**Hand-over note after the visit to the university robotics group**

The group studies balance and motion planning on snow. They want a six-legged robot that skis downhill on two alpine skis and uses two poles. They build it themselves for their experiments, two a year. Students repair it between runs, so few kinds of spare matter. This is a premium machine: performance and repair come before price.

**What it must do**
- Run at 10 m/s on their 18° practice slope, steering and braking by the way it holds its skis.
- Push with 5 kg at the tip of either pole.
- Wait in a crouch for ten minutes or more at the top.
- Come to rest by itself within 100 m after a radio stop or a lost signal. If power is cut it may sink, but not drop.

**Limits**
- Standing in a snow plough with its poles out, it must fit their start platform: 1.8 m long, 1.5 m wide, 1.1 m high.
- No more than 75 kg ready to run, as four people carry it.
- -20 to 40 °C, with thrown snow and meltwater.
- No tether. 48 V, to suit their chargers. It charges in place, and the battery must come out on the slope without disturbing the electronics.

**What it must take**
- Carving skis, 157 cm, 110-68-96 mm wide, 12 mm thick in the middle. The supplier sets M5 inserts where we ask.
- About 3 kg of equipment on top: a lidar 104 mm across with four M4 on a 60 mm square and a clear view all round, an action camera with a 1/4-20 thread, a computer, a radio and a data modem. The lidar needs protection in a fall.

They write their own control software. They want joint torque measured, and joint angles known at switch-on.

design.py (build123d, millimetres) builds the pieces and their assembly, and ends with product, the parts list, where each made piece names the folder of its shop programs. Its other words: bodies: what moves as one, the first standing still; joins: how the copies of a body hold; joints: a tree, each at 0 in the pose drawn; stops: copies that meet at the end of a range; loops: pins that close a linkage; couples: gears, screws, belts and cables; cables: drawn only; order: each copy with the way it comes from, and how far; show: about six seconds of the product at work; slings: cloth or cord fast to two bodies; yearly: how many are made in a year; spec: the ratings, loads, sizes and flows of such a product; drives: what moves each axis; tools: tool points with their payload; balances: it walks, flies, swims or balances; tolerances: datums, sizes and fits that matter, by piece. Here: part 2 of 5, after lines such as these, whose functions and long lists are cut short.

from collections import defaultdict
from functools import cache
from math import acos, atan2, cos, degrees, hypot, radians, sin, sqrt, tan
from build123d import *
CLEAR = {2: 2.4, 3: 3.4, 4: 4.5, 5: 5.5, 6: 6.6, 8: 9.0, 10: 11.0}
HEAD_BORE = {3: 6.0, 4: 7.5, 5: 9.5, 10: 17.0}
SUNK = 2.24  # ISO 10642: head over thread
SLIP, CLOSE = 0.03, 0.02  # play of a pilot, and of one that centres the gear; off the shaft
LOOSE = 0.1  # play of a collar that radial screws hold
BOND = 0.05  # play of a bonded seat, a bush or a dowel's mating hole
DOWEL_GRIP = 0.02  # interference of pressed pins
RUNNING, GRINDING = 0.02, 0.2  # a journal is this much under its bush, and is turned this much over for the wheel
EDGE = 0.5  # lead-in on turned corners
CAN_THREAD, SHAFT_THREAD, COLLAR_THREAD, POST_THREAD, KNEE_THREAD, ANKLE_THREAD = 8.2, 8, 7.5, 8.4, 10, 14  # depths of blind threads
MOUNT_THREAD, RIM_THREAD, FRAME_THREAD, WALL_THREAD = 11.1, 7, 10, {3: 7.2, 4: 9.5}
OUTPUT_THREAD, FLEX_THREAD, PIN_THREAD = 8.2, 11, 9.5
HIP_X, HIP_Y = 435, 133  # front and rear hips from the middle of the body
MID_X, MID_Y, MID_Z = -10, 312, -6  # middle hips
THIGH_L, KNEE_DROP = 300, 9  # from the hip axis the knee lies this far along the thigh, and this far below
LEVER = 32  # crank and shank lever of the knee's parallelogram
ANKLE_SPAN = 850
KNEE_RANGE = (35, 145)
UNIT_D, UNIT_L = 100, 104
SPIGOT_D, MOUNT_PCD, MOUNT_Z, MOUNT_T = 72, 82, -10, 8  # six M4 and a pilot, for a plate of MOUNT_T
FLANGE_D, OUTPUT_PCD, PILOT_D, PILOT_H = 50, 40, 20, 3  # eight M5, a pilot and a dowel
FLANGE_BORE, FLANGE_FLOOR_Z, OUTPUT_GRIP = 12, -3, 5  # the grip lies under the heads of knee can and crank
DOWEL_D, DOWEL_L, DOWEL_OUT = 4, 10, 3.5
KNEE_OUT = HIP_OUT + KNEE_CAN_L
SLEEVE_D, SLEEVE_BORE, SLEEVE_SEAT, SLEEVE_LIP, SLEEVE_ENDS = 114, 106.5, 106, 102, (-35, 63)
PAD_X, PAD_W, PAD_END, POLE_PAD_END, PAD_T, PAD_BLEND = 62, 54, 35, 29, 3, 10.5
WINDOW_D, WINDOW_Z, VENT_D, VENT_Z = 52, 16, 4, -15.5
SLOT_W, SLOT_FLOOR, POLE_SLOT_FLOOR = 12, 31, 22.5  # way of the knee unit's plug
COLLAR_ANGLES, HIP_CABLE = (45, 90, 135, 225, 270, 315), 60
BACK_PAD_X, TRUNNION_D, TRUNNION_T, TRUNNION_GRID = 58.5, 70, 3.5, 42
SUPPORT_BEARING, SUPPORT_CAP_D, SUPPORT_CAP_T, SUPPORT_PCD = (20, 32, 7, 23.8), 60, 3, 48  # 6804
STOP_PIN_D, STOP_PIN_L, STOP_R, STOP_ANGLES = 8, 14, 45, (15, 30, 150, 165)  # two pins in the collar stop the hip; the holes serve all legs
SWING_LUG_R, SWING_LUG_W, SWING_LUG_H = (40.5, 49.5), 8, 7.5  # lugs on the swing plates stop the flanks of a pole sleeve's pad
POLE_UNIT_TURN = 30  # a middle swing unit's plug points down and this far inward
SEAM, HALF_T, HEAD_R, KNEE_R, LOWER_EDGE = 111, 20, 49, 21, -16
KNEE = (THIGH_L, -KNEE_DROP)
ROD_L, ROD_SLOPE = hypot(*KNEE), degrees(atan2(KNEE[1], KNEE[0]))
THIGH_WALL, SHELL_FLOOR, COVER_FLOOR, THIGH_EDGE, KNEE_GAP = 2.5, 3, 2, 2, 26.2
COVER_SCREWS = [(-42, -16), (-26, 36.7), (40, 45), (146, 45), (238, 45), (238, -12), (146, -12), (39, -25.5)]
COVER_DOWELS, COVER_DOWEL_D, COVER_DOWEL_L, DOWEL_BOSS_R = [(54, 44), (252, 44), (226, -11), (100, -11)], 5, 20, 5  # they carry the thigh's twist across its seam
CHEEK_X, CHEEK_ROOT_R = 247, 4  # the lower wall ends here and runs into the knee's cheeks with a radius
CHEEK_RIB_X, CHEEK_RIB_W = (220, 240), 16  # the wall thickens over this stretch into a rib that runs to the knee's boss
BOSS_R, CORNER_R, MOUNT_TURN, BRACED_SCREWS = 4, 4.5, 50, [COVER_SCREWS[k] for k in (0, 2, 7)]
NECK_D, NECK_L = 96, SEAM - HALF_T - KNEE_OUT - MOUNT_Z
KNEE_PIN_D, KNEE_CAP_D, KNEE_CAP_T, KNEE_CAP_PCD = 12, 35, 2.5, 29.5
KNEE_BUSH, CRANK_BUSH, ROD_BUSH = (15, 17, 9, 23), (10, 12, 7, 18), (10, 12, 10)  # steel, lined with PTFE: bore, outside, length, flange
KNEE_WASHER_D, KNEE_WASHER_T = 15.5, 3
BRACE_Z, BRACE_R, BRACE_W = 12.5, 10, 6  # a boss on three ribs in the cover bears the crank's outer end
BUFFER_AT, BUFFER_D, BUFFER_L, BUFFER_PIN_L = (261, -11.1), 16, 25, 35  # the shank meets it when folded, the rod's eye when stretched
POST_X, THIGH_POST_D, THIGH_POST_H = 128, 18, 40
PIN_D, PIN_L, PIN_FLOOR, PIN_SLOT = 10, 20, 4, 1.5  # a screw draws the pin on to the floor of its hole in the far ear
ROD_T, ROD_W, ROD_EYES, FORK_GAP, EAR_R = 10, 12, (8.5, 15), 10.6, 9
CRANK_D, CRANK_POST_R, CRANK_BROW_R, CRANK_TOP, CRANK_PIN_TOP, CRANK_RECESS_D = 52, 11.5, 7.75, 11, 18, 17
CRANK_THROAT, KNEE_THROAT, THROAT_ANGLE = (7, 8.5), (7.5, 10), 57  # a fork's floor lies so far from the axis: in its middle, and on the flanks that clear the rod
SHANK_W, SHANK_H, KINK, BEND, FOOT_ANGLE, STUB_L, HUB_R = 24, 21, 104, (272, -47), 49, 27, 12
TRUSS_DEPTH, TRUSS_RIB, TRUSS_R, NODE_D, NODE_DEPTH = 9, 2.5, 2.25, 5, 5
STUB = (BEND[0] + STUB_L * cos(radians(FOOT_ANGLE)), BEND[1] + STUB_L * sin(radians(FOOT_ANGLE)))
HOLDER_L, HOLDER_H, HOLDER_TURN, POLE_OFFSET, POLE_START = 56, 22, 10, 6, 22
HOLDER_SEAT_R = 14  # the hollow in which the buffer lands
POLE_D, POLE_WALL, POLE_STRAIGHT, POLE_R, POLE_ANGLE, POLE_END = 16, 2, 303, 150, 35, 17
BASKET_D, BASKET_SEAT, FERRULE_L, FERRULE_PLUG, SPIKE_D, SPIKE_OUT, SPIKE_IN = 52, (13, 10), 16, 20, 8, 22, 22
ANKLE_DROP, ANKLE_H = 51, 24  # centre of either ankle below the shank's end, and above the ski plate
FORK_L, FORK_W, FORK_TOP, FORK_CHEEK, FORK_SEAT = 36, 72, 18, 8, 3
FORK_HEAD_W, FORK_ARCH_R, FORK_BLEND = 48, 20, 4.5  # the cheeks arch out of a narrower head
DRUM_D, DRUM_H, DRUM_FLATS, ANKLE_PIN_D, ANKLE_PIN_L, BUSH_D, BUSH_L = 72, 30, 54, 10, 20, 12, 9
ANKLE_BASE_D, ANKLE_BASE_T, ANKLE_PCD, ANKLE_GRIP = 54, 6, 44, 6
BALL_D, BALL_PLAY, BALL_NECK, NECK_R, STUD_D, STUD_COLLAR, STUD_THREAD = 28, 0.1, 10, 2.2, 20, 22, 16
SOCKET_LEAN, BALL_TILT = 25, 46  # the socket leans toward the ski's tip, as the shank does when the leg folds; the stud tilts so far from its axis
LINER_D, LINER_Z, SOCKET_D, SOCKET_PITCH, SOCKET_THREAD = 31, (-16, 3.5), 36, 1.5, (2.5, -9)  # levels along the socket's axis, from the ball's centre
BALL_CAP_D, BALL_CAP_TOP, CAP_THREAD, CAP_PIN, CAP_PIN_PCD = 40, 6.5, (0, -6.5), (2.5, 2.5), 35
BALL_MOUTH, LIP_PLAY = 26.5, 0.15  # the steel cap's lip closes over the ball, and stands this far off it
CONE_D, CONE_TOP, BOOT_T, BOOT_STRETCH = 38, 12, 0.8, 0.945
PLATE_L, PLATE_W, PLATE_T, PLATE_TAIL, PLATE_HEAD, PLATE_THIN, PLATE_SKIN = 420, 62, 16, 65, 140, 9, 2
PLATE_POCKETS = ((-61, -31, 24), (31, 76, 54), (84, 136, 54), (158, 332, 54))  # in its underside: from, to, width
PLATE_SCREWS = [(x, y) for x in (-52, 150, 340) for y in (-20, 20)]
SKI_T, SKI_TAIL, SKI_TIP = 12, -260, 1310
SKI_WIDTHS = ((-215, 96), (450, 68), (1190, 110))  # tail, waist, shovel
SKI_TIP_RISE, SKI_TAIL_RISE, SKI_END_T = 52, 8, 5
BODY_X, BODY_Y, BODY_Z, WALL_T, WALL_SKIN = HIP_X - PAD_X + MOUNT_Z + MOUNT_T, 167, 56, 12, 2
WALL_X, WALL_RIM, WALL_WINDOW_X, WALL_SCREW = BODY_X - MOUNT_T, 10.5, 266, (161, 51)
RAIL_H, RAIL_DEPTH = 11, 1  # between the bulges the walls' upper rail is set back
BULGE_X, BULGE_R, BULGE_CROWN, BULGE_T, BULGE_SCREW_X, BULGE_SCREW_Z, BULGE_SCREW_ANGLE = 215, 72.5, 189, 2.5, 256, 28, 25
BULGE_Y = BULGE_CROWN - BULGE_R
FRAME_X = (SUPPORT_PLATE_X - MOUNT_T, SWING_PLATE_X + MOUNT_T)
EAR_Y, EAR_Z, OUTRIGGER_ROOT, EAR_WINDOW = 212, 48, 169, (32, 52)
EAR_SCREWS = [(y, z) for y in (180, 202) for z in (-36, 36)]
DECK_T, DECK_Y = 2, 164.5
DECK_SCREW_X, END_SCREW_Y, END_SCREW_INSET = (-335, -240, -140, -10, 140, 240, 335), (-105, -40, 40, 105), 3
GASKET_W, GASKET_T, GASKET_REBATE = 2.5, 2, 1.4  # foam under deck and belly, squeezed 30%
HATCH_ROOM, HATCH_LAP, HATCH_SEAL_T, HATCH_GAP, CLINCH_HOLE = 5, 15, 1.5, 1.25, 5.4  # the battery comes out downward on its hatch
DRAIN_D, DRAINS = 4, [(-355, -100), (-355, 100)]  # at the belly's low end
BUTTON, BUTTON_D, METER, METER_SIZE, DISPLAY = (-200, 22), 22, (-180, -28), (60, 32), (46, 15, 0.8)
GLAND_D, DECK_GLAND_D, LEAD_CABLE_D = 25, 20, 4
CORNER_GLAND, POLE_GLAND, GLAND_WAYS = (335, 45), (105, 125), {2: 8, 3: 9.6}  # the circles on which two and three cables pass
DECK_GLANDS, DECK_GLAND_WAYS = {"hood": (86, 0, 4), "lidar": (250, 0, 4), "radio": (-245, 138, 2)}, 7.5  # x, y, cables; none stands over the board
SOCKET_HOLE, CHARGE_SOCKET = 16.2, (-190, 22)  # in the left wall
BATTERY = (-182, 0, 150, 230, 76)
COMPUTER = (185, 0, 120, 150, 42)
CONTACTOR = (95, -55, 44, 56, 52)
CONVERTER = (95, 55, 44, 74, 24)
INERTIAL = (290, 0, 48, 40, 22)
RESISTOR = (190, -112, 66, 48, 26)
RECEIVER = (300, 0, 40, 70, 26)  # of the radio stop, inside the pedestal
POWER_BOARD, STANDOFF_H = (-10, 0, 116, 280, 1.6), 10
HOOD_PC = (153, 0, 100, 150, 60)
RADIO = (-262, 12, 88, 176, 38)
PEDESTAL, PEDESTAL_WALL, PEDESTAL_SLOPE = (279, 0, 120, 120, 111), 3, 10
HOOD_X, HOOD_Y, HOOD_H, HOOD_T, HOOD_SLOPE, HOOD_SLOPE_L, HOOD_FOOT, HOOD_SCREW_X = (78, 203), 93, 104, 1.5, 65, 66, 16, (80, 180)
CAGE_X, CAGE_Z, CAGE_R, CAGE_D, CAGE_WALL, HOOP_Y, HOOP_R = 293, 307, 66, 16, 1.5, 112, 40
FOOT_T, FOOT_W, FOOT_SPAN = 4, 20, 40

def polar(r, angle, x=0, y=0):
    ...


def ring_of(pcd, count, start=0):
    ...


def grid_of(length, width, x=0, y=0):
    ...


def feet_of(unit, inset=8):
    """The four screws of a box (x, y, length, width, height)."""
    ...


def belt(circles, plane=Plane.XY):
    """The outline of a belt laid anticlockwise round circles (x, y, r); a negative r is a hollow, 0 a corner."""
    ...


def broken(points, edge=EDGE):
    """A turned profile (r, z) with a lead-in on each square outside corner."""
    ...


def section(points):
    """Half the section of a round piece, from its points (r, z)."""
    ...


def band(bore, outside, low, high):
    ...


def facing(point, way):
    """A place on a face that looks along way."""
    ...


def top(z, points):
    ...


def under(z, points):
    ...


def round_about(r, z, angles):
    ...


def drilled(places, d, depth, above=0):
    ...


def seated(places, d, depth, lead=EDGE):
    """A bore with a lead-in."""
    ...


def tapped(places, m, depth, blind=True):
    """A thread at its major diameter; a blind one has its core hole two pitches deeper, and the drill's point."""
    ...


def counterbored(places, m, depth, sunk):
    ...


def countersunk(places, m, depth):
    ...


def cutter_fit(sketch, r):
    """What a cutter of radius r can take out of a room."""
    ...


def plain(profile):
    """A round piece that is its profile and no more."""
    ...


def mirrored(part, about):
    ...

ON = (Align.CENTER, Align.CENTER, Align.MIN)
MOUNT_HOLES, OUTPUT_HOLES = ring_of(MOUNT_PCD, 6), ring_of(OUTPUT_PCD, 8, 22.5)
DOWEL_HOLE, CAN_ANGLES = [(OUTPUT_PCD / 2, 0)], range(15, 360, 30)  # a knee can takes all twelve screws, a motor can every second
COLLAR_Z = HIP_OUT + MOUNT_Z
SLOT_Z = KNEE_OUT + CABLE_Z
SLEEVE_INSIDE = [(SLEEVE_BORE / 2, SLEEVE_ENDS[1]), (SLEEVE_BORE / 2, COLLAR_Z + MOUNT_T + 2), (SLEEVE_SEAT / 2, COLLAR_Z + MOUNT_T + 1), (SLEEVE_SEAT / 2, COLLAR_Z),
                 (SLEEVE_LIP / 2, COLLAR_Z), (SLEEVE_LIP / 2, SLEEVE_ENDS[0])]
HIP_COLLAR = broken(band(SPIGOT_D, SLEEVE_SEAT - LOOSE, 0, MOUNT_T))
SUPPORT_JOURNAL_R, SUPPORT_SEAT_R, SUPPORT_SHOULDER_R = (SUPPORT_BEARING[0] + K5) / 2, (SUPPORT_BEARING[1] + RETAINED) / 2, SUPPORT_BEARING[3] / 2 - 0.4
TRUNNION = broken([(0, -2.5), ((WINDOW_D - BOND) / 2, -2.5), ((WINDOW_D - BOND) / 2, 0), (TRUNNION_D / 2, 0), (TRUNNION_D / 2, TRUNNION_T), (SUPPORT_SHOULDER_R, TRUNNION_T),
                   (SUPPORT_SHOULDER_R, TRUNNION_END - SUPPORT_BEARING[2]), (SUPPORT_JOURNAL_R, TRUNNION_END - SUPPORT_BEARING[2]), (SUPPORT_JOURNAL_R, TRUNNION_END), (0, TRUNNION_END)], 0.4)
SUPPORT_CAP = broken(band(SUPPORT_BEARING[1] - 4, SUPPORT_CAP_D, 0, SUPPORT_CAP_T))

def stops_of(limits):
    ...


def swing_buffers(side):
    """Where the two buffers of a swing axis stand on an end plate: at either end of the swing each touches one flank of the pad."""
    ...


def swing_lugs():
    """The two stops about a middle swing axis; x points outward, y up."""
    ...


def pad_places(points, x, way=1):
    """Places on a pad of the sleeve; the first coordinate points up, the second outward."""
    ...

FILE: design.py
@cache
def sleeve(pole):
    """Axis z, the pad for the swing unit toward +x, y up."""
    low, high = SLEEVE_ENDS
    with BuildPart() as shell:
        revolve(section(broken([*SLEEVE_INSIDE, (SLEEVE_D / 2, low), (SLEEVE_D / 2, high)])), Axis.Z)
        with BuildSketch(Plane.XY.offset(low)) as pads:
            Circle(SLEEVE_D / 2)
            Rectangle(PAD_X, PAD_W, align=(Align.MIN, Align.CENTER))
            if pole:
                Rectangle(BACK_PAD_X, PAD_W, align=(Align.MAX, Align.CENTER))
            fillet([v for v in pads.vertices() if abs(hypot(v.X, v.Y) - SLEEVE_D / 2) < 0.01 and abs(abs(v.Y) - PAD_W / 2) < 0.01], PAD_BLEND)
            Circle(SLEEVE_D / 2 - 1, mode=Mode.SUBTRACT)
        extrude(amount=(POLE_PAD_END if pole else PAD_END) - low)
        drilled(round_about(SLEEVE_D / 2, VENT_Z, [90]), VENT_D, 5)
        drilled([facing((0, s * SLEEVE_D / 2, WINDOW_Z), (0, s, 0)) for s in (-1, 1)], WINDOW_D, 15)
        drilled(pad_places([(0, 0)], -BACK_PAD_X, -1), WINDOW_D, 15)
        seated(pad_places([(0, 0)], PAD_X), PILOT_D, 15)
        drilled(pad_places(DOWEL_HOLE, PAD_X), DOWEL_D + BOND, 15)
        drilled(pad_places(OUTPUT_HOLES, PAD_X), CLEAR[5], 15)
        drilled(pad_places(OUTPUT_HOLES, PAD_X - PAD_T), HEAD_BORE[5], 12)
        countersunk(round_about(SLEEVE_D / 2, COLLAR_Z + MOUNT_T / 2, COLLAR_ANGLES), 4, 5)
        if pole:
            with Locations((0, -POLE_SLOT_FLOOR, SLOT_Z)):
                Box(2 * SLEEVE_D, SLEEVE_D, SLOT_W, align=(Align.CENTER, Align.MAX, Align.CENTER), mode=Mode.SUBTRACT)
            tapped(pad_places(grid_of(TRUNNION_GRID, TRUNNION_GRID), -BACK_PAD_X, -1), 4, 12, blind=False)
        else:
            with BuildSketch(Plane.YZ):  # the slot ends round, as the leg's moments pass its end on their way to the pad
                with Locations((-SLOT_FLOOR, SLOT_Z)):
                    SlotOverall(SLEEVE_D, SLOT_W, align=(Align.MAX, Align.CENTER))
            extrude(amount=SLEEVE_D, both=True, mode=Mode.SUBTRACT)
            with Locations((-SLOT_FLOOR, 0, SLOT_Z)):
                Box(SLEEVE_D, SLEEVE_D, SLOT_W, align=(Align.MAX, Align.MAX, Align.CENTER), mode=Mode.SUBTRACT)
    return shell.part


def make_hip_sleeve_a():
    return sleeve(False)


def make_hip_sleeve_b():
    return mirrored(sleeve(False), Plane.XZ)


def make_pole_sleeve_right():
    return sleeve(True)


def make_pole_sleeve_left():
    return mirrored(sleeve(True), Plane.XZ)


def make_hip_collar():
    with BuildPart() as collar:
        revolve(section(HIP_COLLAR), Axis.Z)
        counterbored(top(MOUNT_T, MOUNT_HOLES), 4, MOUNT_T, 4)
        seated(top(MOUNT_T, [polar(STOP_R, s * a) for a in STOP_ANGLES for s in (-1, 1)]), STOP_PIN_D - DOWEL_GRIP, MOUNT_T)
        tapped(round_about(SLEEVE_SEAT / 2, MOUNT_T / 2, COLLAR_ANGLES), 4, COLLAR_THREAD)
    return collar.part


def make_trunnion():
    with BuildPart() as trunnion:
        revolve(section(TRUNNION), Axis.Z)
        countersunk(top(TRUNNION_T, grid_of(TRUNNION_GRID, TRUNNION_GRID)), 4, TRUNNION_T)
    return trunnion.part


def make_support_cap():
    with BuildPart() as cap:
        revolve(section(SUPPORT_CAP), Axis.Z)
        drilled(top(SUPPORT_CAP_T, ring_of(SUPPORT_PCD, 6)), CLEAR[3], SUPPORT_CAP_T)
    return cap.part


# ================================================================ thigh
THIGH_OUTLINE = [(0, 0, HEAD_R), (68, LOWER_EDGE - 30, -30), (246, LOWER_EDGE - 30, -30), (*KNEE, KNEE_R), (262, HEAD_R - 55, 55)]
NECK = broken([(SPIGOT_D / 2, 0), (SPIGOT_D / 2, MOUNT_T + 1), (SPIGOT_D / 2 - 3, MOUNT_T + 1), (SPIGOT_D / 2 - 3, NECK_L + SHELL_FLOOR), ((SPIGOT_D - SLIP) / 2, NECK_L + SHELL_FLOOR),
               ((SPIGOT_D - SLIP) / 2, NECK_L), (NECK_D / 2, NECK_L), (NECK_D / 2, 0)])
KNEE_END = KNEE_GAP / 2 - 1 + KNEE_BUSH[2] + 0.2  # the journals stand just proud of their bushes
DOWEL_DEPTH = COVER_DOWEL_L / 2 + 1
CHEEK_RIB = [(CHEEK_RIB_X[0], LOWER_EDGE), (THIGH_L, -KNEE_DROP - KNEE_R), (THIGH_L, LOWER_EDGE + CHEEK_RIB_W), (CHEEK_RIB_X[1], LOWER_EDGE + CHEEK_RIB_W)]
KNEE_PIN = broken(band(0, KNEE_PIN_D - RUNNING, 0.2 - KNEE_END, KNEE_END - 0.2))
KNEE_CAP = broken(band(KNEE_BUSH[1] + 1, KNEE_CAP_D, 0, KNEE_CAP_T), 0.4)
KNEE_WASHER = broken([(CLEAR[5] / 2, 0), (KNEE_WASHER_D / 2, 0), (KNEE_WASHER_D / 2, KNEE_WASHER_T), (SUNK * 5 / 2, KNEE_WASHER_T), (CLEAR[5] / 2, KNEE_WASHER_T - (SUNK * 5 - CLEAR[5]) / 2)], 0.3)
THIGH_POST = broken([(0, -7), (2.5, -7), (2.5, -2), (1.9, -2), (1.9, 0), (THIGH_POST_D / 2, 0), (THIGH_POST_D / 2, THIGH_POST_H - 2), (THIGH_POST_D / 2 - 2, THIGH_POST_H), (0, THIGH_POST_H)])


def thigh_half(shell):
    """A half of the right thigh, with its seam on z = 0: the shell lies below, the cover above."""
    way = -1 if shell else 1
    outside, seam = (under, top) if shell else (top, under)
    with BuildSketch() as mouth:  # the walls end short of the knee, where shank and rod pass
        Polygon((CHEEK_X, -60), (360, -60), (360, 80), (262, 80), (262, 25), (CHEEK_X, 10), align=None)
    with BuildSketch() as room:
        add(belt([(x, y, r - THIGH_WALL) for x, y, r in THIGH_OUTLINE]))
        with Locations(*COVER_SCREWS):
            Circle(BOSS_R, mode=Mode.SUBTRACT)
        with Locations(*COVER_DOWELS):
            Circle(DOWEL_BOSS_R, mode=Mode.SUBTRACT)
        with Locations(KNEE):
            Circle(KNEE_R - 1, mode=Mode.SUBTRACT)
        Polygon(*CHEEK_RIB, align=None, mode=Mode.SUBTRACT)
        if shell:
            with Locations((POST_X, HEAD_R)):
                RectangleRounded(14, 26, 4, mode=Mode.SUBTRACT)
    with BuildSketch() as bays:  # the cover's floor, between the ribs
        add(room.sketch)
        Circle(BRACE_R, mode=Mode.SUBTRACT)
        for x, y in BRACED_SCREWS:
            Rectangle(hypot(x, y), BRACE_W, rotation=degrees(atan2(y, x)), align=(Align.MIN, Align.CENTER), mode=Mode.SUBTRACT)
    with BuildPart() as half:
        extrude(belt(THIGH_OUTLINE), way * HALF_T, dir=(0, 0, 1))
        chamfer(half.faces().sort_by(Axis.Z)[0 if shell else -1].edges(), THIGH_EDGE)
        extrude(cutter_fit(room.sketch, CORNER_R), way * (HALF_T - SHELL_FLOOR if shell else BRACE_Z), dir=(0, 0, 1), mode=Mode.SUBTRACT)
        for bay in [] if shell else bays.faces():
            extrude(cutter_fit(bay, CORNER_R), HALF_T - COVER_FLOOR, dir=(0, 0, 1), mode=Mode.SUBTRACT)
        extrude(mouth.sketch, way * KNEE_GAP / 2, dir=(0, 0, 1), mode=Mode.SUBTRACT)
        fillet(half.edges().sort_by_distance((CHEEK_X, LOWER_EDGE + CHEEK_RIB_W / 2, way * KNEE_GAP / 2))[0], CHEEK_ROOT_R)
        seated(seam(way * KNEE_GAP / 2, [KNEE]), KNEE_BUSH[1], HALF_T, lead=1)
        seated(seam(way * KNEE_GAP / 2, [BUFFER_AT]), STOP_PIN_D + BOND, (BUFFER_PIN_L - KNEE_GAP) / 2 + 0.2)
        tapped(outside(way * HALF_T, [(KNEE[0] + x, KNEE[1] + y) for x, y in ring_of(KNEE_CAP_PCD, 6)]), 2, 4.4)
        drilled(seam(0, COVER_DOWELS), COVER_DOWEL_D + (-DOWEL_GRIP if shell else BOND), DOWEL_DEPTH)
        if shell:
            tapped(top(0, COVER_SCREWS), 3, 9.5)
            seated(under(-HALF_T, [(0, 0)]), SPIGOT_D, SHELL_FLOOR)
            drilled(under(-HALF_T, ring_of(MOUNT_PCD, 6, MOUNT_TURN)), CLEAR[4], SHELL_FLOOR)
            tapped([facing((POST_X, HEAD_R, -HALF_T / 2), (0, 1, 0))], 5, POST_THREAD)
        else:
            counterbored(top(HALF_T, COVER_SCREWS), 3, HALF_T, 3)
            seated(under(BRACE_Z, [(0, 0)]), CRANK_BUSH[1], CRANK_BUSH[2] - 0.8, lead=0.8)
    return half.part


@cache
def make_thigh_shell_right():
    return thigh_half(True)


def make_thigh_shell_left():
    return mirrored(make_thigh_shell_right(), Plane.XY)


@cache
def make_thigh_cover_right():
    return thigh_half(False)


def make_thigh_cover_left():
    return mirrored(make_thigh_cover_right(), Plane.XY)


def make_thigh_neck():
    with BuildPart() as neck:
        revolve(section(NECK), Axis.Z)
        drilled(top(NECK_L, MOUNT_HOLES), CLEAR[4], NECK_L)
    return neck.part


def fork_floors(throat):
    """The three faces of a fork's floor, as distance and angle from its lever."""
    return (throat[0], 0), (throat[1], THROAT_ANGLE), (throat[1], -THROAT_ANGLE)


def fork(lever, throat, face):
    """Cuts the gap for the rod and the hole for its pin. lever: a place on the axis, amid the gap, with x along the lever; face: the height of the near ear."""
    for distance, angle in fork_floors(throat):
        with Locations(lever * Rot(0, 0, angle) * Pos(distance, 0, 0)):
            Box(2 * LEVER, 2 * LEVER, FORK_GAP, align=(Align.MIN, Align.CENTER, Align.CENTER), mode=Mode.SUBTRACT)
    seated([lever * Pos(LEVER, 0, face)], PIN_D, face + SHANK_W / 2 - PIN_FLOOR)
    countersunk([lever * facing((LEVER, 0, -SHANK_W / 2), (0, 0, -1))], 6, PIN_FLOOR)


def make_crank():
    """Stands on the knee unit's output, and a pin in its top runs in the thigh's cover."""
    mid, ear = SEAM - KNEE_OUT, (0, LEVER, ROD_EYES[0])
    with BuildPart() as crank:
        Cylinder(CRANK_D / 2, mid - FORK_GAP / 2, align=ON)
        drilled(under(0, [(0, LEVER)]), CRANK_RECESS_D, mid - SHANK_W / 2)
        with BuildSketch(Plane.XY.offset(mid - SHANK_W / 2)):
            add(belt([(0, 0, CRANK_D / 2), ear]))
        extrude(amount=(SHANK_W - FORK_GAP) / 2)
        with BuildSketch(Plane.XY.offset(mid - FORK_GAP / 2)):  # the upper ear goes round the holes of two screws
            add(belt([(0, 0, CRANK_POST_R), (*OUTPUT_HOLES[1], CRANK_BROW_R), ear, (*OUTPUT_HOLES[2], CRANK_BROW_R)]))
        extrude(amount=CRANK_TOP + FORK_GAP / 2)
        fork(Pos(0, 0, mid) * Rot(0, 0, 90), CRANK_THROAT, CRANK_TOP)
        seated(top(mid + CRANK_TOP, [(0, 0)]), PIN_D, CRANK_TOP + PIN_L - CRANK_PIN_TOP)
        counterbored(top(mid + CRANK_TOP, OUTPUT_HOLES), 5, mid + CRANK_TOP, mid + CRANK_TOP - OUTPUT_GRIP)
        seated(under(0, [(0, 0)]), PILOT_D, PILOT_H + 8)
        drilled(under(0, DOWEL_HOLE), DOWEL_D + BOND, OUTPUT_GRIP)
    return crank.part


def rod_pin_profile(stock=0):
    return broken(band(0, PIN_D - RUNNING + stock, 0, PIN_L), EDGE + stock / 2)


def make_rod_pin():
    """Its slot holds it while the screw is tightened."""
    with BuildPart() as pin:
        revolve(section(rod_pin_profile()), Axis.Z)
        tapped(under(0, [(0, 0)]), 6, PIN_THREAD)
        with Locations((0, 0, PIN_L - PIN_SLOT)):
            Box(2 * PIN_D, PIN_SLOT, PIN_SLOT, align=ON, mode=Mode.SUBTRACT)
    return pin.part


def make_rod():
    with BuildPart() as rod:
        with BuildSketch(Plane.XY.offset(-ROD_T / 2)) as outline:
            Rectangle(ROD_L, ROD_W, align=(Align.MIN, Align.CENTER))
            Circle(ROD_EYES[0])
            with Locations((ROD_L, 0)):
                Circle(ROD_EYES[1])
            fillet([v for v in outline.vertices() if abs(abs(v.Y) - ROD_W / 2) < 0.01], 10)
        extrude(amount=ROD_T)
        seated(top(ROD_T / 2, [(0, 0), (ROD_L, 0)]), ROD_BUSH[1], ROD_T)
    return rod.part


def make_knee_pin():
    with BuildPart() as pin:
        revolve(section(KNEE_PIN), Axis.Z)
        tapped(top(KNEE_END - 0.2, [(0, 0)]) + under(0.2 - KNEE_END, [(0, 0)]), 5, KNEE_THREAD)
    return pin.part


def make_knee_cap():
    with BuildPart() as cap:
        revolve(section(KNEE_CAP), Axis.Z)
        drilled(top(KNEE_CAP_T, ring_of(KNEE_CAP_PCD, 6)), CLEAR[2], KNEE_CAP_T)
    return cap.part


def journal_profile(stock=0):
    return broken(band(KNEE_PIN_D - stock, KNEE_BUSH[0] - RUNNING + stock, SHANK_W / 2, KNEE_END), 0.3 + stock / 2)


def make_knee_journal():
    """Runs in the thigh's bush; the knee pin's screws clamp one against each flank of the shank."""
    return plain(journal_profile())


def make_knee_washer():
    return plain(KNEE_WASHER)


def make_thigh_post():
    return plain(THIGH_POST)


# ================================================================ shank and pole
def knee_end(angle):
    """Cuts the knee's bore and the fork for the rod, whose lever points along angle."""
    seated(top(SHANK_W / 2, [(0, 0)]), KNEE_PIN_D, SHANK_W)
    fork(Rot(0, 0, angle), KNEE_THROAT, SHANK_W / 2)


def truss():
    """The pockets in each flank of the shank: a frame with diagonals and three round nodes."""
    half, slope = SHANK_H / 2 - TRUSS_RIB, degrees(atan2(BEND[1], BEND[0] - KINK))
    long = hypot(BEND[0] - KINK, BEND[1])
    bays = [(Pos(), [(18, -half), (42, -half), (42, half), (18, half)]), (Pos(), [(45, -half), (66, -half), (66, half), (45, half)]),
            (Pos(), [(76, -half), (KINK - 4, -half), (KINK - 2, half), (76, half)])]
    lower = Pos(KINK, 0) * Rot(0, 0, slope)
    for a, b in ((4, long / 2 - 5), (long / 2 + 5, long - 12)):
        bays += [(lower, [(a, 1.5 - half), (b - 8, half), (a, half)]), (lower, [(a + 8, -half), (b, -half), (b, half - 1.5)])]
    with BuildSketch() as pockets:
        for place, corners in bays:
            with BuildSketch(mode=Mode.PRIVATE) as bay:
                Polygon(*corners, align=None)
                fillet(bay.vertices(), TRUSS_R)
            add(place * bay.sketch)
    return pockets.sketch, [(71, 0), polar(long / 2, slope, KINK), BEND]


def make_shank():
    h = SHANK_H / 2
    slope = degrees(atan2(BEND[1], BEND[0] - KINK))
    elbow = (slope + FOOT_ANGLE) / 2  # the foot's bend lies about the middle of its two legs
    pockets, nodes = truss()
    inside = polar((h + 11) / cos(radians(FOOT_ANGLE - elbow)), elbow + 90, *BEND)
    outside = polar((14 - h) / cos(radians(FOOT_ANGLE - elbow)), elbow + 90, *BEND)
    with BuildPart() as shank:
        with BuildSketch(Plane.XY.offset(-SHANK_W / 2)):
            add(belt([(-LEVER, 0, EAR_R + 1), (0, 0, HUB_R), (KINK - 50 * tan(radians(-slope / 2)), -h - 40, -40), (*outside, 14), (*polar(h, FOOT_ANGLE - 90, *STUB), 0),
                      (*polar(h, FOOT_ANGLE + 90, *STUB), 0), (*inside, -11), (KINK - 10 * tan(radians(-slope / 2)), h - 20, 20), (0, 0, HUB_R)]))
        extrude(amount=SHANK_W)
        for z in (-SHANK_W / 2, SHANK_W / 2 - TRUSS_DEPTH):
            extrude(Pos(0, 0, z) * pockets, TRUSS_DEPTH, dir=(0, 0, 1), mode=Mode.SUBTRACT)
        drilled(top(SHANK_W / 2, nodes[:2]), NODE_D, SHANK_W)
        drilled(top(SHANK_W / 2, nodes[2:]) + under(-SHANK_W / 2, nodes[2:]), NODE_D, NODE_DEPTH)
        knee_end(180)
        tapped([facing((*STUB, 0), (*polar(1, FOOT_ANGLE), 0))], 10, STUD_THREAD + 3)
    return shank.part


def make_pole_holder():
    h = HOLDER_H / 2
    buffer = Rot(0, 0, HOLDER_TURN + stops_of(KNEE_RANGE)[1]) * Pos(Vector(BUFFER_AT) - Vector(KNEE))
    with BuildPart() as holder:
        with BuildSketch(Plane.XY.offset(-SHANK_W / 2)):
            add(belt([(*polar(LEVER, 180 + HOLDER_TURN), EAR_R + 1), (HOLDER_L - 2, POLE_OFFSET - h + 2, 2), (HOLDER_L - 2, POLE_OFFSET + h - 2, 2),
                      (POLE_START, POLE_OFFSET + h - 10, 10), (0, 0, HUB_R)]))
            with Locations(buffer.position - (0, HOLDER_SEAT_R - BUFFER_D / 2)):
                Circle(HOLDER_SEAT_R, mode=Mode.SUBTRACT)
        extrude(amount=SHANK_W)
        knee_end(180 + HOLDER_TURN)
        drilled([facing((HOLDER_L, POLE_OFFSET, 0), (1, 0, 0))], POLE_D + 0.1, HOLDER_L - POLE_START)
    return holder.part


def tube_along(path, d, wall):
    with BuildPart() as tube:
        with BuildSketch(Plane(path @ 0, z_dir=path % 0)):
            Circle(d / 2)
            Circle(d / 2 - wall, mode=Mode.SUBTRACT)
        sweep(path=path)
    return tube.part


def make_pole_tube():
    with BuildLine() as path:
        straight = Line((0, 0), (POLE_STRAIGHT, 0))
        bend = JernArc(straight @ 1, straight % 1, POLE_R, POLE_ANGLE)
        Line(bend @ 1, bend @ 1 + (bend % 1) * POLE_END)
    return tube_along(path.wire(), POLE_D, POLE_WALL)


FERRULE_END = BASKET_SEAT[1] + FERRULE_L
FERRULE = broken([(SPIKE_D / 2, FERRULE_END), (SPIKE_D / 2, FERRULE_END - SPIKE_IN), (0, FERRULE_END - SPIKE_IN), (0, -FERRULE_PLUG), (POLE_D / 2 - POLE_WALL - BOND, -FERRULE_PLUG),
                  (POLE_D / 2 - POLE_WALL - BOND, 0), (BASKET_SEAT[0] / 2, 0), (BASKET_SEAT[0] / 2, BASKET_SEAT[1]), (POLE_D / 2 + 1, BASKET_SEAT[1]), (POLE_D / 2 + 1, FERRULE_END)])
SPIKE = broken([(0, -SPIKE_IN), ((SPIKE_D - BOND) / 2, -SPIKE_IN), ((SPIKE_D - BOND) / 2, SPIKE_OUT - 4), (1, SPIKE_OUT), (0, SPIKE_OUT)])


def make_pole_ferrule():
    return plain(FERRULE)


def make_pole_spike():
    return plain(SPIKE)


def make_pole_basket():
    """Stretched over its seat on the ferrule, between the tube's end and the ferrule's shoulder."""
    r, high = BASKET_SEAT[0] / 2 - 0.3, BASKET_SEAT[1]
    with BuildPart() as basket:
        with BuildSketch(Plane.XZ):
            with BuildLine():
                Polyline((BASKET_D / 2, 9), (BASKET_D / 2 - 1, 11.5), (r + 5.5, 6), (r + 5.5, high), (r, high), (r, 0), (r + 4.5, 0))
                RadiusArc((r + 4.5, 0), (BASKET_D / 2, 9), -32)
            make_face()
        revolve(axis=Axis.Z)
    return basket.part

# ================================================================ ankles and skis
ANKLE_HOLES, ANKLE_PILOT = ring_of(ANKLE_PCD, 4, 45), 20
DRUM_SEAT = DRUM_H / 2 - SUPPORT_BEARING[2]
DRUM_FLOAT = 0.2  # the upper outer ring is bonded clear of its shoulder, so that nothing is clamped through the balls
ANKLE_DRUM = broken([(SUPPORT_SEAT_R, DRUM_H / 2), (SUPPORT_SEAT_R, DRUM_SEAT - DRUM_FLOAT), (SUPPORT_BEARING[1] / 2 - 2, DRUM_SEAT - DRUM_FLOAT), (SUPPORT_BEARING[1] / 2 - 2, -DRUM_SEAT),
                     (SUPPORT_SEAT_R, -DRUM_SEAT), (SUPPORT_SEAT_R, -DRUM_H / 2), (DRUM_D / 2, -DRUM_H / 2), (DRUM_D / 2, DRUM_H / 2)])
ANKLE_SPACER = broken(band(SUPPORT_BEARING[0] + LOOSE, 2 * SUPPORT_SHOULDER_R, -DRUM_SEAT, DRUM_SEAT), 0.3)
BASE_TOP = ANKLE_BASE_T - ANKLE_H
ANKLE_POST = broken([(0, -ANKLE_H - 3), ((ANKLE_PILOT - SLIP) / 2, -ANKLE_H - 3), ((ANKLE_PILOT - SLIP) / 2, -ANKLE_H), (ANKLE_BASE_D / 2, -ANKLE_H), (ANKLE_BASE_D / 2, BASE_TOP),
                     (SUPPORT_SHOULDER_R, BASE_TOP), (SUPPORT_SHOULDER_R, -DRUM_H / 2), (SUPPORT_JOURNAL_R, -DRUM_H / 2), (SUPPORT_JOURNAL_R, DRUM_H / 2 - 0.2), (0, DRUM_H / 2 - 0.2)])
ANKLE_WASHER = broken([(CLEAR[6] / 2, 0), (SUPPORT_SHOULDER_R, 0), (SUPPORT_SHOULDER_R, 4), (SUNK * 6 / 2, 4), (CLEAR[6] / 2, 4 - (SUNK * 6 - CLEAR[6]) / 2)], 0.3)
SOCKET_R, DRAIN_R = (BALL_D + BALL_PLAY) / 2, 6


def make_ankle_fork():
    """Hangs on the shank's end; the origin is the ankle's centre, y its pitch axis."""
    high = ANKLE_DROP + FORK_SEAT
    with BuildPart() as fork:
        extrude(belt([(0, 0, FORK_L / 2), (FORK_L / 2 - 2, high - 2, 2), (2 - FORK_L / 2, high - 2, 2)], Plane.XZ), FORK_W / 2, both=True)
        with BuildSketch(Plane.YZ) as yoke:
            RectangleRounded(FORK_W, 2 * (high - FORK_TOP + FORK_CHEEK), FORK_ARCH_R)
            Rectangle(FORK_HEAD_W, high, align=(Align.CENTER, Align.MIN))
            fillet([v for v in yoke.vertices() if abs(abs(v.X) - FORK_HEAD_W / 2) < 0.01 and v.Y < high - 1], FORK_BLEND)
            RectangleRounded(FORK_W - 2 * FORK_CHEEK, 2 * (high - FORK_TOP), FORK_ARCH_R - FORK_CHEEK, mode=Mode.SUBTRACT)
        extrude(amount=FORK_L, both=True, mode=Mode.INTERSECT)
        with Locations((0, 0, ANKLE_DROP)):
            Box(2 * FORK_L, SHANK_W + 0.1, FORK_SEAT, align=ON, mode=Mode.SUBTRACT)
        counterbored(under(high - FORK_TOP, [(0, 0)]), 10, FORK_TOP, 10)
        seated([facing((0, s * FORK_W / 2, 0), (0, s, 0)) for s in (-1, 1)], ANKLE_PIN_D - DOWEL_GRIP, FORK_CHEEK)
    return fork.part


def make_ankle_drum():
    """The cross of the universal joint: it turns on the post and rocks in the fork."""
    with BuildPart() as drum:
        revolve(section(ANKLE_DRUM), Axis.Z)
        Box(2 * DRUM_D, DRUM_FLATS, 2 * DRUM_H, mode=Mode.INTERSECT)
        drilled([facing((0, s * DRUM_FLATS / 2, 0), (0, s, 0)) for s in (-1, 1)], BUSH_D, DRUM_FLATS / 2)
    return drum.part


def make_ankle_post():
    with BuildPart() as post:
        revolve(section(ANKLE_POST), Axis.Z)
        tapped(top(DRUM_H / 2 - 0.2, [(0, 0)]), 6, ANKLE_THREAD)
        tapped(top(BASE_TOP, ANKLE_HOLES), 4, ANKLE_BASE_T, blind=False)
    return post.part


def make_ankle_spacer():
    """Takes the screw's force from one inner ring to the other."""
    return plain(ANKLE_SPACER)


def make_ankle_washer():
    return plain(ANKLE_WASHER)


def make_ball_stud():
    """The origin is the ball's centre; M10 into the shank."""
    r, neck, collar, flat = BALL_D / 2, BALL_NECK / 2, STUD_D / 2, 4
    root = Vector(neck + NECK_R, sqrt((r + NECK_R) ** 2 - (neck + NECK_R) ** 2))
    with BuildPart() as stud:
        with BuildSketch(Plane.XZ):
            with BuildLine():
                Polyline((neck, root.Y), (neck, ANKLE_DROP - STUD_COLLAR - 12), (collar, ANKLE_DROP - STUD_COLLAR), (collar, ANKLE_DROP), (4, ANKLE_DROP), (4, ANKLE_DROP + 3),
                         (5, ANKLE_DROP + 3), (5, ANKLE_DROP + STUD_THREAD - 1), (4, ANKLE_DROP + STUD_THREAD), (0, ANKLE_DROP + STUD_THREAD),
                         (0, -sqrt(r * r - flat * flat)), (flat, -sqrt(r * r - flat * flat)))
                ThreePointArc((flat, -sqrt(r * r - flat * flat)), (r, 0), root.normalized() * r)
                RadiusArc(root.normalized() * r, (neck, root.Y), NECK_R)
            make_face()
        revolve(axis=Axis.Z)
        drilled([facing((collar, 0, ANKLE_DROP - 6), (1, 0, 0))], 5, STUD_D)  # for a tommy bar
    return stud.part


SOCKET, SOCKET_TOP, SOCKET_CORE_Z = Rot(0, SOCKET_LEAN, 0), SOCKET_THREAD[0], SOCKET_THREAD[1] - 2 * SOCKET_PITCH
BALL_HOUSING = broken([
    (DRAIN_R, -ANKLE_H - 3), ((ANKLE_PILOT - SLIP) / 2, -ANKLE_H - 3), ((ANKLE_PILOT - SLIP) / 2, -ANKLE_H), (ANKLE_BASE_D / 2, -ANKLE_H), (ANKLE_BASE_D / 2, BASE_TOP),
    (CONE_D / 2, CONE_TOP), (DRAIN_R, CONE_TOP)])
CAP_BORE_R, CAP_RELIEF_R, LIP_SPHERE_R = LINER_D / 2 + BOND, SOCKET_D / 2 - 1, BALL_D / 2 + LIP_PLAY
MOUTH_Z = sqrt(LIP_SPHERE_R ** 2 - (BALL_MOUTH / 2) ** 2)
BALL_CAP = broken([
    (CAP_BORE_R, CAP_THREAD[1]), (CAP_RELIEF_R, CAP_THREAD[1]), (SOCKET_D / 2, CAP_THREAD[1] + 1), (SOCKET_D / 2, CAP_THREAD[0]), (CAP_RELIEF_R, CAP_THREAD[0]), (CAP_RELIEF_R, SOCKET_TOP),
    (BALL_CAP_D / 2, SOCKET_TOP), (BALL_CAP_D / 2, BALL_CAP_TOP), (BALL_MOUTH / 2 + (BALL_CAP_TOP - MOUTH_Z) * tan(radians(BALL_TILT)), BALL_CAP_TOP), (BALL_MOUTH / 2, MOUTH_Z),
    (sqrt(LIP_SPHERE_R ** 2 - LINER_Z[1] ** 2), LINER_Z[1]), (CAP_BORE_R, LINER_Z[1])], 0.3)


def make_ball_housing():
    """An upright cone; the socket in it leans toward +x."""
    mouth = SOCKET * Pos(0, 0, SOCKET_TOP)
    with BuildPart() as housing:
        revolve(section(BALL_HOUSING), Axis.Z)
        split(bisect_by=Plane(mouth), keep=Keep.BOTTOM)
        for d, floor in ((SOCKET_D, SOCKET_THREAD[1]), (SOCKET_D - SOCKET_PITCH, SOCKET_CORE_Z), (LINER_D, LINER_Z[0])):
            drilled([mouth], d, SOCKET_TOP - floor, above=1)
        tapped(under(-ANKLE_H, ANKLE_HOLES), 4, COLLAR_THREAD)
    return housing.part


def liner(end):
    with BuildPart() as half:
        revolve(section(broken(band(2 * DRAIN_R, LINER_D - BOND, *sorted((0, end))), 0.3)), Axis.Z)
        Sphere(SOCKET_R, mode=Mode.SUBTRACT)
    return half.part


def make_ball_seat():
    return liner(LINER_Z[0])


def make_ball_ring():
    return liner(LINER_Z[1])


def make_ball_cap():
    """Encloses the liners and backs the upper one; its lip keeps the ball in, and is the stud's stop. A pin spanner turns it."""
    with BuildPart() as cap:
        revolve(section(BALL_CAP), Axis.Z)
        drilled(top(BALL_CAP_TOP, ring_of(CAP_PIN_PCD, 2, 90)), *CAP_PIN)
    return cap.part


def make_ball_boot(lean):
    """A gaiter from the housing's rim to the stud's collar, which leans toward +x."""
    with BuildPart() as boot:
        for grow, mode in ((BOOT_T, Mode.ADD), (0, Mode.SUBTRACT)):
            planes = [*(Plane.XY.offset(z) for z in (1 - ANKLE_H, BASE_TOP, CONE_TOP)), *(Plane.XY.rotated((0, lean, 0)).offset(z) for z in (ANKLE_DROP - STUD_COLLAR, ANKLE_DROP - 1))]
            for plane, d in zip(planes, (ANKLE_BASE_D, ANKLE_BASE_D, CONE_D + 1, STUD_D + 2, STUD_D)):
                with BuildSketch(plane):
                    Circle(d / 2 + grow)
            loft(ruled=True, mode=mode)
        with BuildSketch(planes[-1]):  # its bead is stretched over the collar
            Circle(STUD_D / 2 + 2 * BOOT_T)
            Circle(STUD_D / 2 * BOOT_STRETCH, mode=Mode.SUBTRACT)
        extrude(amount=-4)
    return boot.part


def make_boot_clip():
    """An ear clamp round the gaiter's foot."""
    r, low = ANKLE_BASE_D / 2 + BOOT_T, 1.5 - ANKLE_H
    with BuildPart() as clip:
        with BuildSketch(Plane.XY.offset(low)):
            Circle(r + 0.6)
            with Locations((-r - 1, 0)):
                RectangleRounded(4, 6, 1)
            Circle(r, mode=Mode.SUBTRACT)
        extrude(amount=4)
    return clip.part


def make_ski_plate():
    """Lies on the ski with its underside on z = 0; the ankle stands over the origin."""
    end = PLATE_L - PLATE_TAIL
    with BuildPart() as plate:
        with BuildSketch():
            with Locations((end - PLATE_L / 2, 0)):
                RectangleRounded(PLATE_L, PLATE_W, 6)
        extrude(amount=PLATE_T)
        with Locations((PLATE_HEAD, 0, PLATE_THIN)):
            Box(PLATE_L, 2 * PLATE_W, PLATE_T, align=(Align.MIN, Align.CENTER, Align.MIN), mode=Mode.SUBTRACT)
        for a, b, width in PLATE_POCKETS:
            with BuildSketch():
                with Locations(((a + b) / 2, 0)):
                    RectangleRounded(b - a, width, 7)
            extrude(amount=(PLATE_T if b < PLATE_HEAD else PLATE_THIN) - PLATE_SKIN, mode=Mode.SUBTRACT)
        seated(top(PLATE_T, [(0, 0)]), ANKLE_PILOT, PLATE_T)
        counterbored(under(0, ANKLE_HOLES), 4, PLATE_T, PLATE_T - ANKLE_GRIP)
        counterbored(top(PLATE_T, PLATE_SCREWS), 5, PLATE_T, PLATE_T - 4)
    return plate.part


SKI_INSERTS = PLATE_SCREWS + [(ANKLE_SPAN - x, y) for x, y in PLATE_SCREWS]


def make_ski():
    """Its base lies on z = 0, the rear ankle over the origin."""
    (tail, wide), (waist, narrow), (shovel, widest) = SKI_WIDTHS
    flat = (-PLATE_TAIL - 5, ANKLE_SPAN + PLATE_TAIL + 5)
    with BuildPart() as ski:
        with BuildSketch(Plane.XY.offset(-1)):
            with BuildLine():
                Spline((SKI_TAIL, 0), (SKI_TAIL + 6, wide / 2 - 14), (tail, wide / 2), tangents=((0, 1), (1, 0)))
                ThreePointArc((tail, wide / 2), (waist, narrow / 2), (shovel, widest / 2))
                Spline((shovel, widest / 2), (SKI_TIP - 30, widest / 2 - 12), (SKI_TIP, 0), tangents=((1, 0), (0, -1)))
                mirror(about=Plane.XZ)
            make_face()
        extrude(amount=2 * SKI_TIP_RISE)
        with BuildSketch(Plane.XZ):
            with BuildLine():
                Line((tail, 0), (shovel - 40, 0))
                TangentArc((shovel - 40, 0), (SKI_TIP + 1, SKI_TIP_RISE), tangent=(1, 0))
                Line((SKI_TIP + 1, SKI_TIP_RISE), (SKI_TIP + 1, SKI_TIP_RISE + SKI_END_T + 1))
                TangentArc((shovel - 40, SKI_END_T + 1), (SKI_TIP + 1, SKI_TIP_RISE + SKI_END_T + 1), tangent=(1, 0))
                Polyline((shovel - 40, SKI_END_T + 1), (flat[1], SKI_T), (flat[0], SKI_T), (tail, SKI_END_T))
                TangentArc((tail, SKI_END_T), (SKI_TAIL - 1, SKI_TAIL_RISE + SKI_END_T), tangent=(-1, 0))
                Line((SKI_TAIL - 1, SKI_TAIL_RISE + SKI_END_T), (SKI_TAIL - 1, SKI_TAIL_RISE))
                TangentArc((tail, 0), (SKI_TAIL - 1, SKI_TAIL_RISE), tangent=(-1, 0))
            make_face()
        extrude(amount=widest, both=True, mode=Mode.INTERSECT)
        drilled(top(SKI_T, SKI_INSERTS), 5, 9.5)
    return ski.part


# ================================================================ body
def end_rim_places():
    """The bulge covers' screws in the rim of an end plate."""
    return [facing((s * (BULGE_Y + (BULGE_R - BULGE_T) * cos(radians(a))), (BULGE_R - BULGE_T) * sin(radians(a)), MOUNT_T / 2), (s * cos(radians(a)), sin(radians(a)), 0))
            for s in (-1, 1) for a in (-BULGE_SCREW_ANGLE, BULGE_SCREW_ANGLE)]


END_EDGE_HOLES = [facing((y, s * BODY_Z, MOUNT_T - END_SCREW_INSET), (0, s, 0)) for y in END_SCREW_Y for s in (-1, 1)]


def gasket_rebates(length):
    """Along the upper and lower edge of a wall's inner face."""
    with GridLocations(0, 2 * BODY_Z, 1, 2):
        Box(length, 2 * GASKET_REBATE, GASKET_W, align=ON, mode=Mode.SUBTRACT)


def make_end_plate():
    """x across the body, y up, its outer face on top."""
    with BuildPart() as plate:
        with BuildSketch():
            with Locations((-BULGE_Y, 0), (BULGE_Y, 0)):
                Circle(BULGE_R - BULGE_T)
            Rectangle(2 * BULGE_CROWN, 2 * BODY_Z, mode=Mode.INTERSECT)
            Rectangle(2 * BODY_Y, 2 * BODY_Z)
        extrude(amount=MOUNT_T)
        with BuildSketch():
            with GridLocations(76, 0, 2, 1):
                RectangleRounded(70, 2 * BODY_Z - 22, 8)
        extrude(amount=MOUNT_T - 2.5, mode=Mode.SUBTRACT)
        gasket_rebates(2 * BULGE_CROWN)
        for s in (-1, 1):
            seated(top(MOUNT_T, swing_buffers(s)), STOP_PIN_D - DOWEL_GRIP, MOUNT_T)
            seated(under(0, [(s * HIP_Y, 0)]), SPIGOT_D, MOUNT_T)
            counterbored(top(MOUNT_T, [(s * HIP_Y + x, y) for x, y in MOUNT_HOLES]), 4, MOUNT_T, 4)
        counterbored(top(MOUNT_T, grid_of(2 * WALL_SCREW[0], 2 * WALL_SCREW[1])), 4, MOUNT_T, 4)
        tapped(end_rim_places(), 3, RIM_THREAD)
        tapped(END_EDGE_HOLES, 3, WALL_THREAD[3])
    return plate.part


FRAME_SCREW_Z = (EAR_Z + BODY_Z) / 2
FRAME_EDGE_HOLES = [facing((s * (BODY_Y - WALL_T), t * FRAME_SCREW_Z, MOUNT_T / 2), (s, 0, 0)) for s in (-1, 1) for t in (-1, 1)]


def make_cross_frame():
    """x across the body, y up; its ears pass through the side walls and carry the outriggers."""
    inner = BODY_Y - WALL_T
    with BuildPart() as frame:
        with BuildSketch():
            Rectangle(2 * inner, 2 * BODY_Z)
            RectangleRounded(2 * EAR_Y, 2 * EAR_Z, 3)
            with Locations(*grid_of(2 * inner + 6, 2 * EAR_Z)):  # reliefs, so that the wall seats
                Circle(3.2, mode=Mode.SUBTRACT)
            with GridLocations(98, 0, 3, 1):
                RectangleRounded(88, 2 * BODY_Z - 28, 12, mode=Mode.SUBTRACT)
            with Locations(*[(s * (EAR_SCREWS[0][0] + EAR_SCREWS[-1][0]) / 2 - s, MID_Z) for s in (-1, 1)]):
                RectangleRounded(*EAR_WINDOW, 9, mode=Mode.SUBTRACT)
        extrude(amount=MOUNT_T)
        drilled(top(MOUNT_T, [(s * y, MID_Z + z) for s in (-1, 1) for y, z in EAR_SCREWS]), CLEAR[5], MOUNT_T)
        tapped(FRAME_EDGE_HOLES, 3, FRAME_THREAD)
    return frame.part


def outrigger():
    """The origin is the swing axis; x points outward."""
    root = OUTRIGGER_ROOT - MID_Y
    with BuildPart() as plate:
        extrude(belt([(0, 0, UNIT_D / 2), (root + 3, UNIT_D / 2 - 3, 3), (root + 3, 3 - UNIT_D / 2, 3)]), MOUNT_T, dir=(0, 0, 1))
        with BuildSketch():
            with Locations((root + 63, 0)):
                RectangleRounded(42, UNIT_D - 20, 8)
        extrude(amount=MOUNT_T - 3, mode=Mode.SUBTRACT)
        tapped(top(MOUNT_T, [(y - MID_Y, z) for y, z in EAR_SCREWS]), 5, MOUNT_T, blind=False)
    return plate.part


@cache
def make_swing_plate_right():
    with BuildPart() as plate:
        add(outrigger())
        with BuildSketch(Plane.XY.offset(MOUNT_T)):
            add(swing_lugs())
        extrude(amount=SWING_LUG_H)
        seated(under(0, [(0, 0)]), SPIGOT_D, MOUNT_T)
        counterbored(top(MOUNT_T, ring_of(MOUNT_PCD, 6, 90 + POLE_UNIT_TURN)), 4, MOUNT_T, 4)
    return plate.part


def make_swing_plate_left():
    return mirrored(make_swing_plate_right(), Plane.XZ)


def make_support_plate():
    with BuildPart() as plate:
        add(outrigger())
        seated(top(MOUNT_T, [(0, 0)]), SUPPORT_BEARING[1], SUPPORT_BEARING[2])
        drilled(top(MOUNT_T, [(0, 0)]), SUPPORT_BEARING[1] - 4, MOUNT_T)
        tapped(top(MOUNT_T, ring_of(SUPPORT_PCD, 6)), 3, MOUNT_T, blind=False)
    return plate.part


FRAME_SCREWS = [(x + MOUNT_T / 2, t * FRAME_SCREW_Z) for x in FRAME_X for t in (-1, 1)]
BULGE_SCREWS = grid_of(2 * BULGE_SCREW_X, 2 * BULGE_SCREW_Z)
WALL_EDGE_HOLES = [facing((x, s * BODY_Z, WALL_T / 2), (0, s, 0)) for x in DECK_SCREW_X for s in (-1, 1)]
WALL_END_HOLES = [facing((s * WALL_X, t * WALL_SCREW[1], WALL_T / 2), (s, 0, 0)) for s in (-1, 1) for t in (-1, 1)]


def side_wall(up):
    """x forward, the outer face on top; up is the sign of y at its upper edge. Both walls are alike but for the switch, the meter and the charge socket.
    The ears' slots, the joints with the end plates and the bulge covers are bedded in sealant."""
    bays = ((9 - BULGE_SCREW_X, FRAME_X[0] - 5), (FRAME_X[0] + MOUNT_T + 5, FRAME_X[1] - 5), (FRAME_X[1] + MOUNT_T + 5, BULGE_SCREW_X - 9))
    with BuildPart() as wall:
        Box(2 * WALL_X, 2 * BODY_Z, WALL_T, align=ON)
        with BuildSketch():
            for a, b in bays:
                with Locations(((a + b) / 2, 0)):
                    RectangleRounded(b - a, 2 * (BODY_Z - WALL_RIM), 7)
        extrude(amount=WALL_T - WALL_SKIN, mode=Mode.SUBTRACT)
        with BuildSketch():
            with Locations(*[(s * (WALL_WINDOW_X + 75), 0) for s in (-1, 1)]):  # the swing units stand out through these
                RectangleRounded(150, 2 * (BODY_Z - WALL_RIM), 7)
            with Locations(*[(x + MOUNT_T / 2, 0) for x in FRAME_X]):
                Rectangle(MOUNT_T + 0.2, 2 * EAR_Z + 0.2)
            with Locations(*[p for x in FRAME_X for p in grid_of(MOUNT_T - 2, 2 * EAR_Z - 2, x + MOUNT_T / 2)]):
                Circle(2.1)
        extrude(amount=WALL_T, mode=Mode.SUBTRACT)
        gasket_rebates(2 * WALL_X)
        with BuildSketch(Plane.XY.offset(WALL_T)):
            with Locations((0, up * BODY_Z)):
                RectangleRounded(2 * BULGE_X, 2 * RAIL_H, 6.5)
        extrude(amount=-RAIL_DEPTH, mode=Mode.SUBTRACT)
        drilled(top(WALL_T, FRAME_SCREWS), CLEAR[3], WALL_T)
        tapped(top(WALL_T, BULGE_SCREWS), 3, WALL_T, blind=False)
        tapped(WALL_EDGE_HOLES, 3, WALL_THREAD[3])
        tapped(WALL_END_HOLES, 4, WALL_THREAD[4])
    return wall.part


def make_side_wall_right():
    with BuildPart() as wall:
        add(side_wall(1))
        drilled(top(WALL_T, [BUTTON]), BUTTON_D + 0.2, WALL_T)
        with BuildSketch():
            with Locations(METER):
                RectangleRounded(METER_SIZE[0] - 4, METER_SIZE[1] - 4, 3.5)
        extrude(amount=WALL_T, mode=Mode.SUBTRACT)
    return wall.part


def make_side_wall_left():
    with BuildPart() as wall:
        add(side_wall(-1))
        drilled(top(WALL_T, [(CHARGE_SOCKET[0], -CHARGE_SOCKET[1])]), SOCKET_HOLE, WALL_T)
    return wall.part


BULGE_SEAT = 12  # the heads of its inner screws lie this far above the wall
BULGE_HOLLOW_X, BULGE_CORNER = WALL_WINDOW_X - BULGE_X - 3, 6


def make_bulge_cover():
    """Lies on the wall with z = 0; x runs from its closed end to the end of the body."""
    centre, length = BULGE_Y - BODY_Y, BODY_X - BULGE_X
    with BuildPart() as cover:
        with BuildSketch(Plane.YZ):
            with Locations((0, centre)):
                Circle(BULGE_R)
            Rectangle(4 * BULGE_R, BULGE_R, align=(Align.CENTER, Align.MIN), mode=Mode.INTERSECT)
        extrude(amount=length)
        with BuildSketch(Plane.XY.offset(centre)) as hollow:
            with Locations((BULGE_HOLLOW_X, 0)):
                Rectangle(length, BULGE_R - BULGE_T, align=Align.MIN)
            fillet(hollow.vertices().group_by(Axis.X)[0].sort_by(Axis.Y)[-1], BULGE_CORNER)
        revolve(axis=Axis((0, 0, centre), (1, 0, 0)), mode=Mode.SUBTRACT)
        with BuildSketch():
            with Locations((19, 0)):
                RectangleRounded(32, 56, 7)
        extrude(amount=13, mode=Mode.SUBTRACT)
        counterbored(top(BULGE_R, [(BULGE_SCREW_X - BULGE_X, s * BULGE_SCREW_Z) for s in (-1, 1)]), 3, BULGE_R, BULGE_R - BULGE_SEAT)
        countersunk(bulge_screw_places(), 3, BULGE_T + 1)
    return cover.part


def bulge_screw_places():
    return [facing((BODY_X - BULGE_X - MOUNT_T / 2, BULGE_R * sin(radians(a)), BULGE_Y - BODY_Y + BULGE_R * cos(radians(a))), (0, sin(radians(a)), cos(radians(a))))
            for a in (-BULGE_SCREW_ANGLE, BULGE_SCREW_ANGLE)]


DECK_SCREWS = [(s * (BODY_X - END_SCREW_INSET), y) for y in END_SCREW_Y for s in (-1, 1)] + [(x, s * (BODY_Y - WALL_T / 2)) for x in DECK_SCREW_X for s in (-1, 1)]
HOOD_SCREWS = [(x, s * (HOOD_Y + HOOD_FOOT / 2 + 1.5)) for x in HOOD_SCREW_X for s in (-1, 1)]
CAGE_FEET = [(CAGE_X, -HOOP_Y, 0), (CAGE_X, HOOP_Y, 0), (CAGE_X + CAGE_R, 0, 90)]
CAGE_SCREWS = [polar(s * FOOT_SPAN / 2, a, x, y) for x, y, a in CAGE_FEET for s in (-1, 1)]
BELLY_UNITS, DECK_UNITS = (COMPUTER, CONTACTOR, CONVERTER, INERTIAL, RESISTOR), (HOOD_PC, RADIO, PEDESTAL, RECEIVER)
HATCH_WAY = [size + 2 * HATCH_ROOM for size in BATTERY[2:4]]
HATCH_SCREWS = [(BATTERY[0] + i * (HATCH_WAY[0] + HATCH_LAP) / 2, j * (HATCH_WAY[1] + HATCH_LAP) / 6) for i in (-1, 0, 1) for j in (-3, -1, 1, 3) if i or abs(j) == 3]
BELLY_GLANDS = {2: grid_of(2 * CORNER_GLAND[0], 2 * CORNER_GLAND[1]), 3: [(POLE_GLAND[0], s * POLE_GLAND[1]) for s in (-1, 1)]}
BOARD_HOLES = feet_of(POWER_BOARD, 5) + [(POWER_BOARD[0] + s * (POWER_BOARD[2] / 2 - 5), 0) for s in (-1, 1)]


def lid(holes, length=2 * BODY_X, width=2 * DECK_Y, x=0, thickness=DECK_T, hatch=False):
    with BuildPart() as sheet:
        with BuildSketch():
            with Locations((x, 0)):
                RectangleRounded(length, width, 3)
            for d, points in holes:
                with Locations(*points):
                    Circle(d / 2, mode=Mode.SUBTRACT)
            if hatch:
                with Locations(BATTERY[:2]):
                    RectangleRounded(*HATCH_WAY, 6, mode=Mode.SUBTRACT)
        extrude(amount=thickness)
    return sheet.part


def make_deck():
    return lid([(CLEAR[3], DECK_SCREWS), (DECK_GLAND_D + 0.2, [gland[:2] for gland in DECK_GLANDS.values()]),
                (CLEAR[4], HOOD_SCREWS + CAGE_SCREWS + [p for u in DECK_UNITS for p in feet_of(u)])])


def make_belly_plate():
    return lid([(CLEAR[3], DECK_SCREWS + BOARD_HOLES), (GLAND_D + 0.2, BELLY_GLANDS[2] + BELLY_GLANDS[3]), (CLINCH_HOLE, HATCH_SCREWS), (DRAIN_D, DRAINS),
                (CLEAR[4], [p for u in BELLY_UNITS for p in feet_of(u)])], hatch=True)


def make_battery_hatch():
    return lid([(CLEAR[4], HATCH_SCREWS + feet_of(BATTERY))], *[size + 2 * HATCH_LAP for size in HATCH_WAY], BATTERY[0])


def make_hatch_seal():
    return lid([(CLEAR[4], HATCH_SCREWS)], *[size + 2 * HATCH_LAP for size in HATCH_WAY], BATTERY[0], HATCH_SEAL_T, hatch=True)


def make_gasket():
    """Four lengths of adhesive strip, butted at the corners and drawn as one"""
    with BuildPart() as frame:
        with BuildSketch():
            Rectangle(2 * (WALL_X + GASKET_W), 2 * (BODY_Y - WALL_T + GASKET_W))
            Rectangle(2 * WALL_X, 2 * (BODY_Y - WALL_T), mode=Mode.SUBTRACT)
        extrude(amount=GASKET_T)
    return frame.part
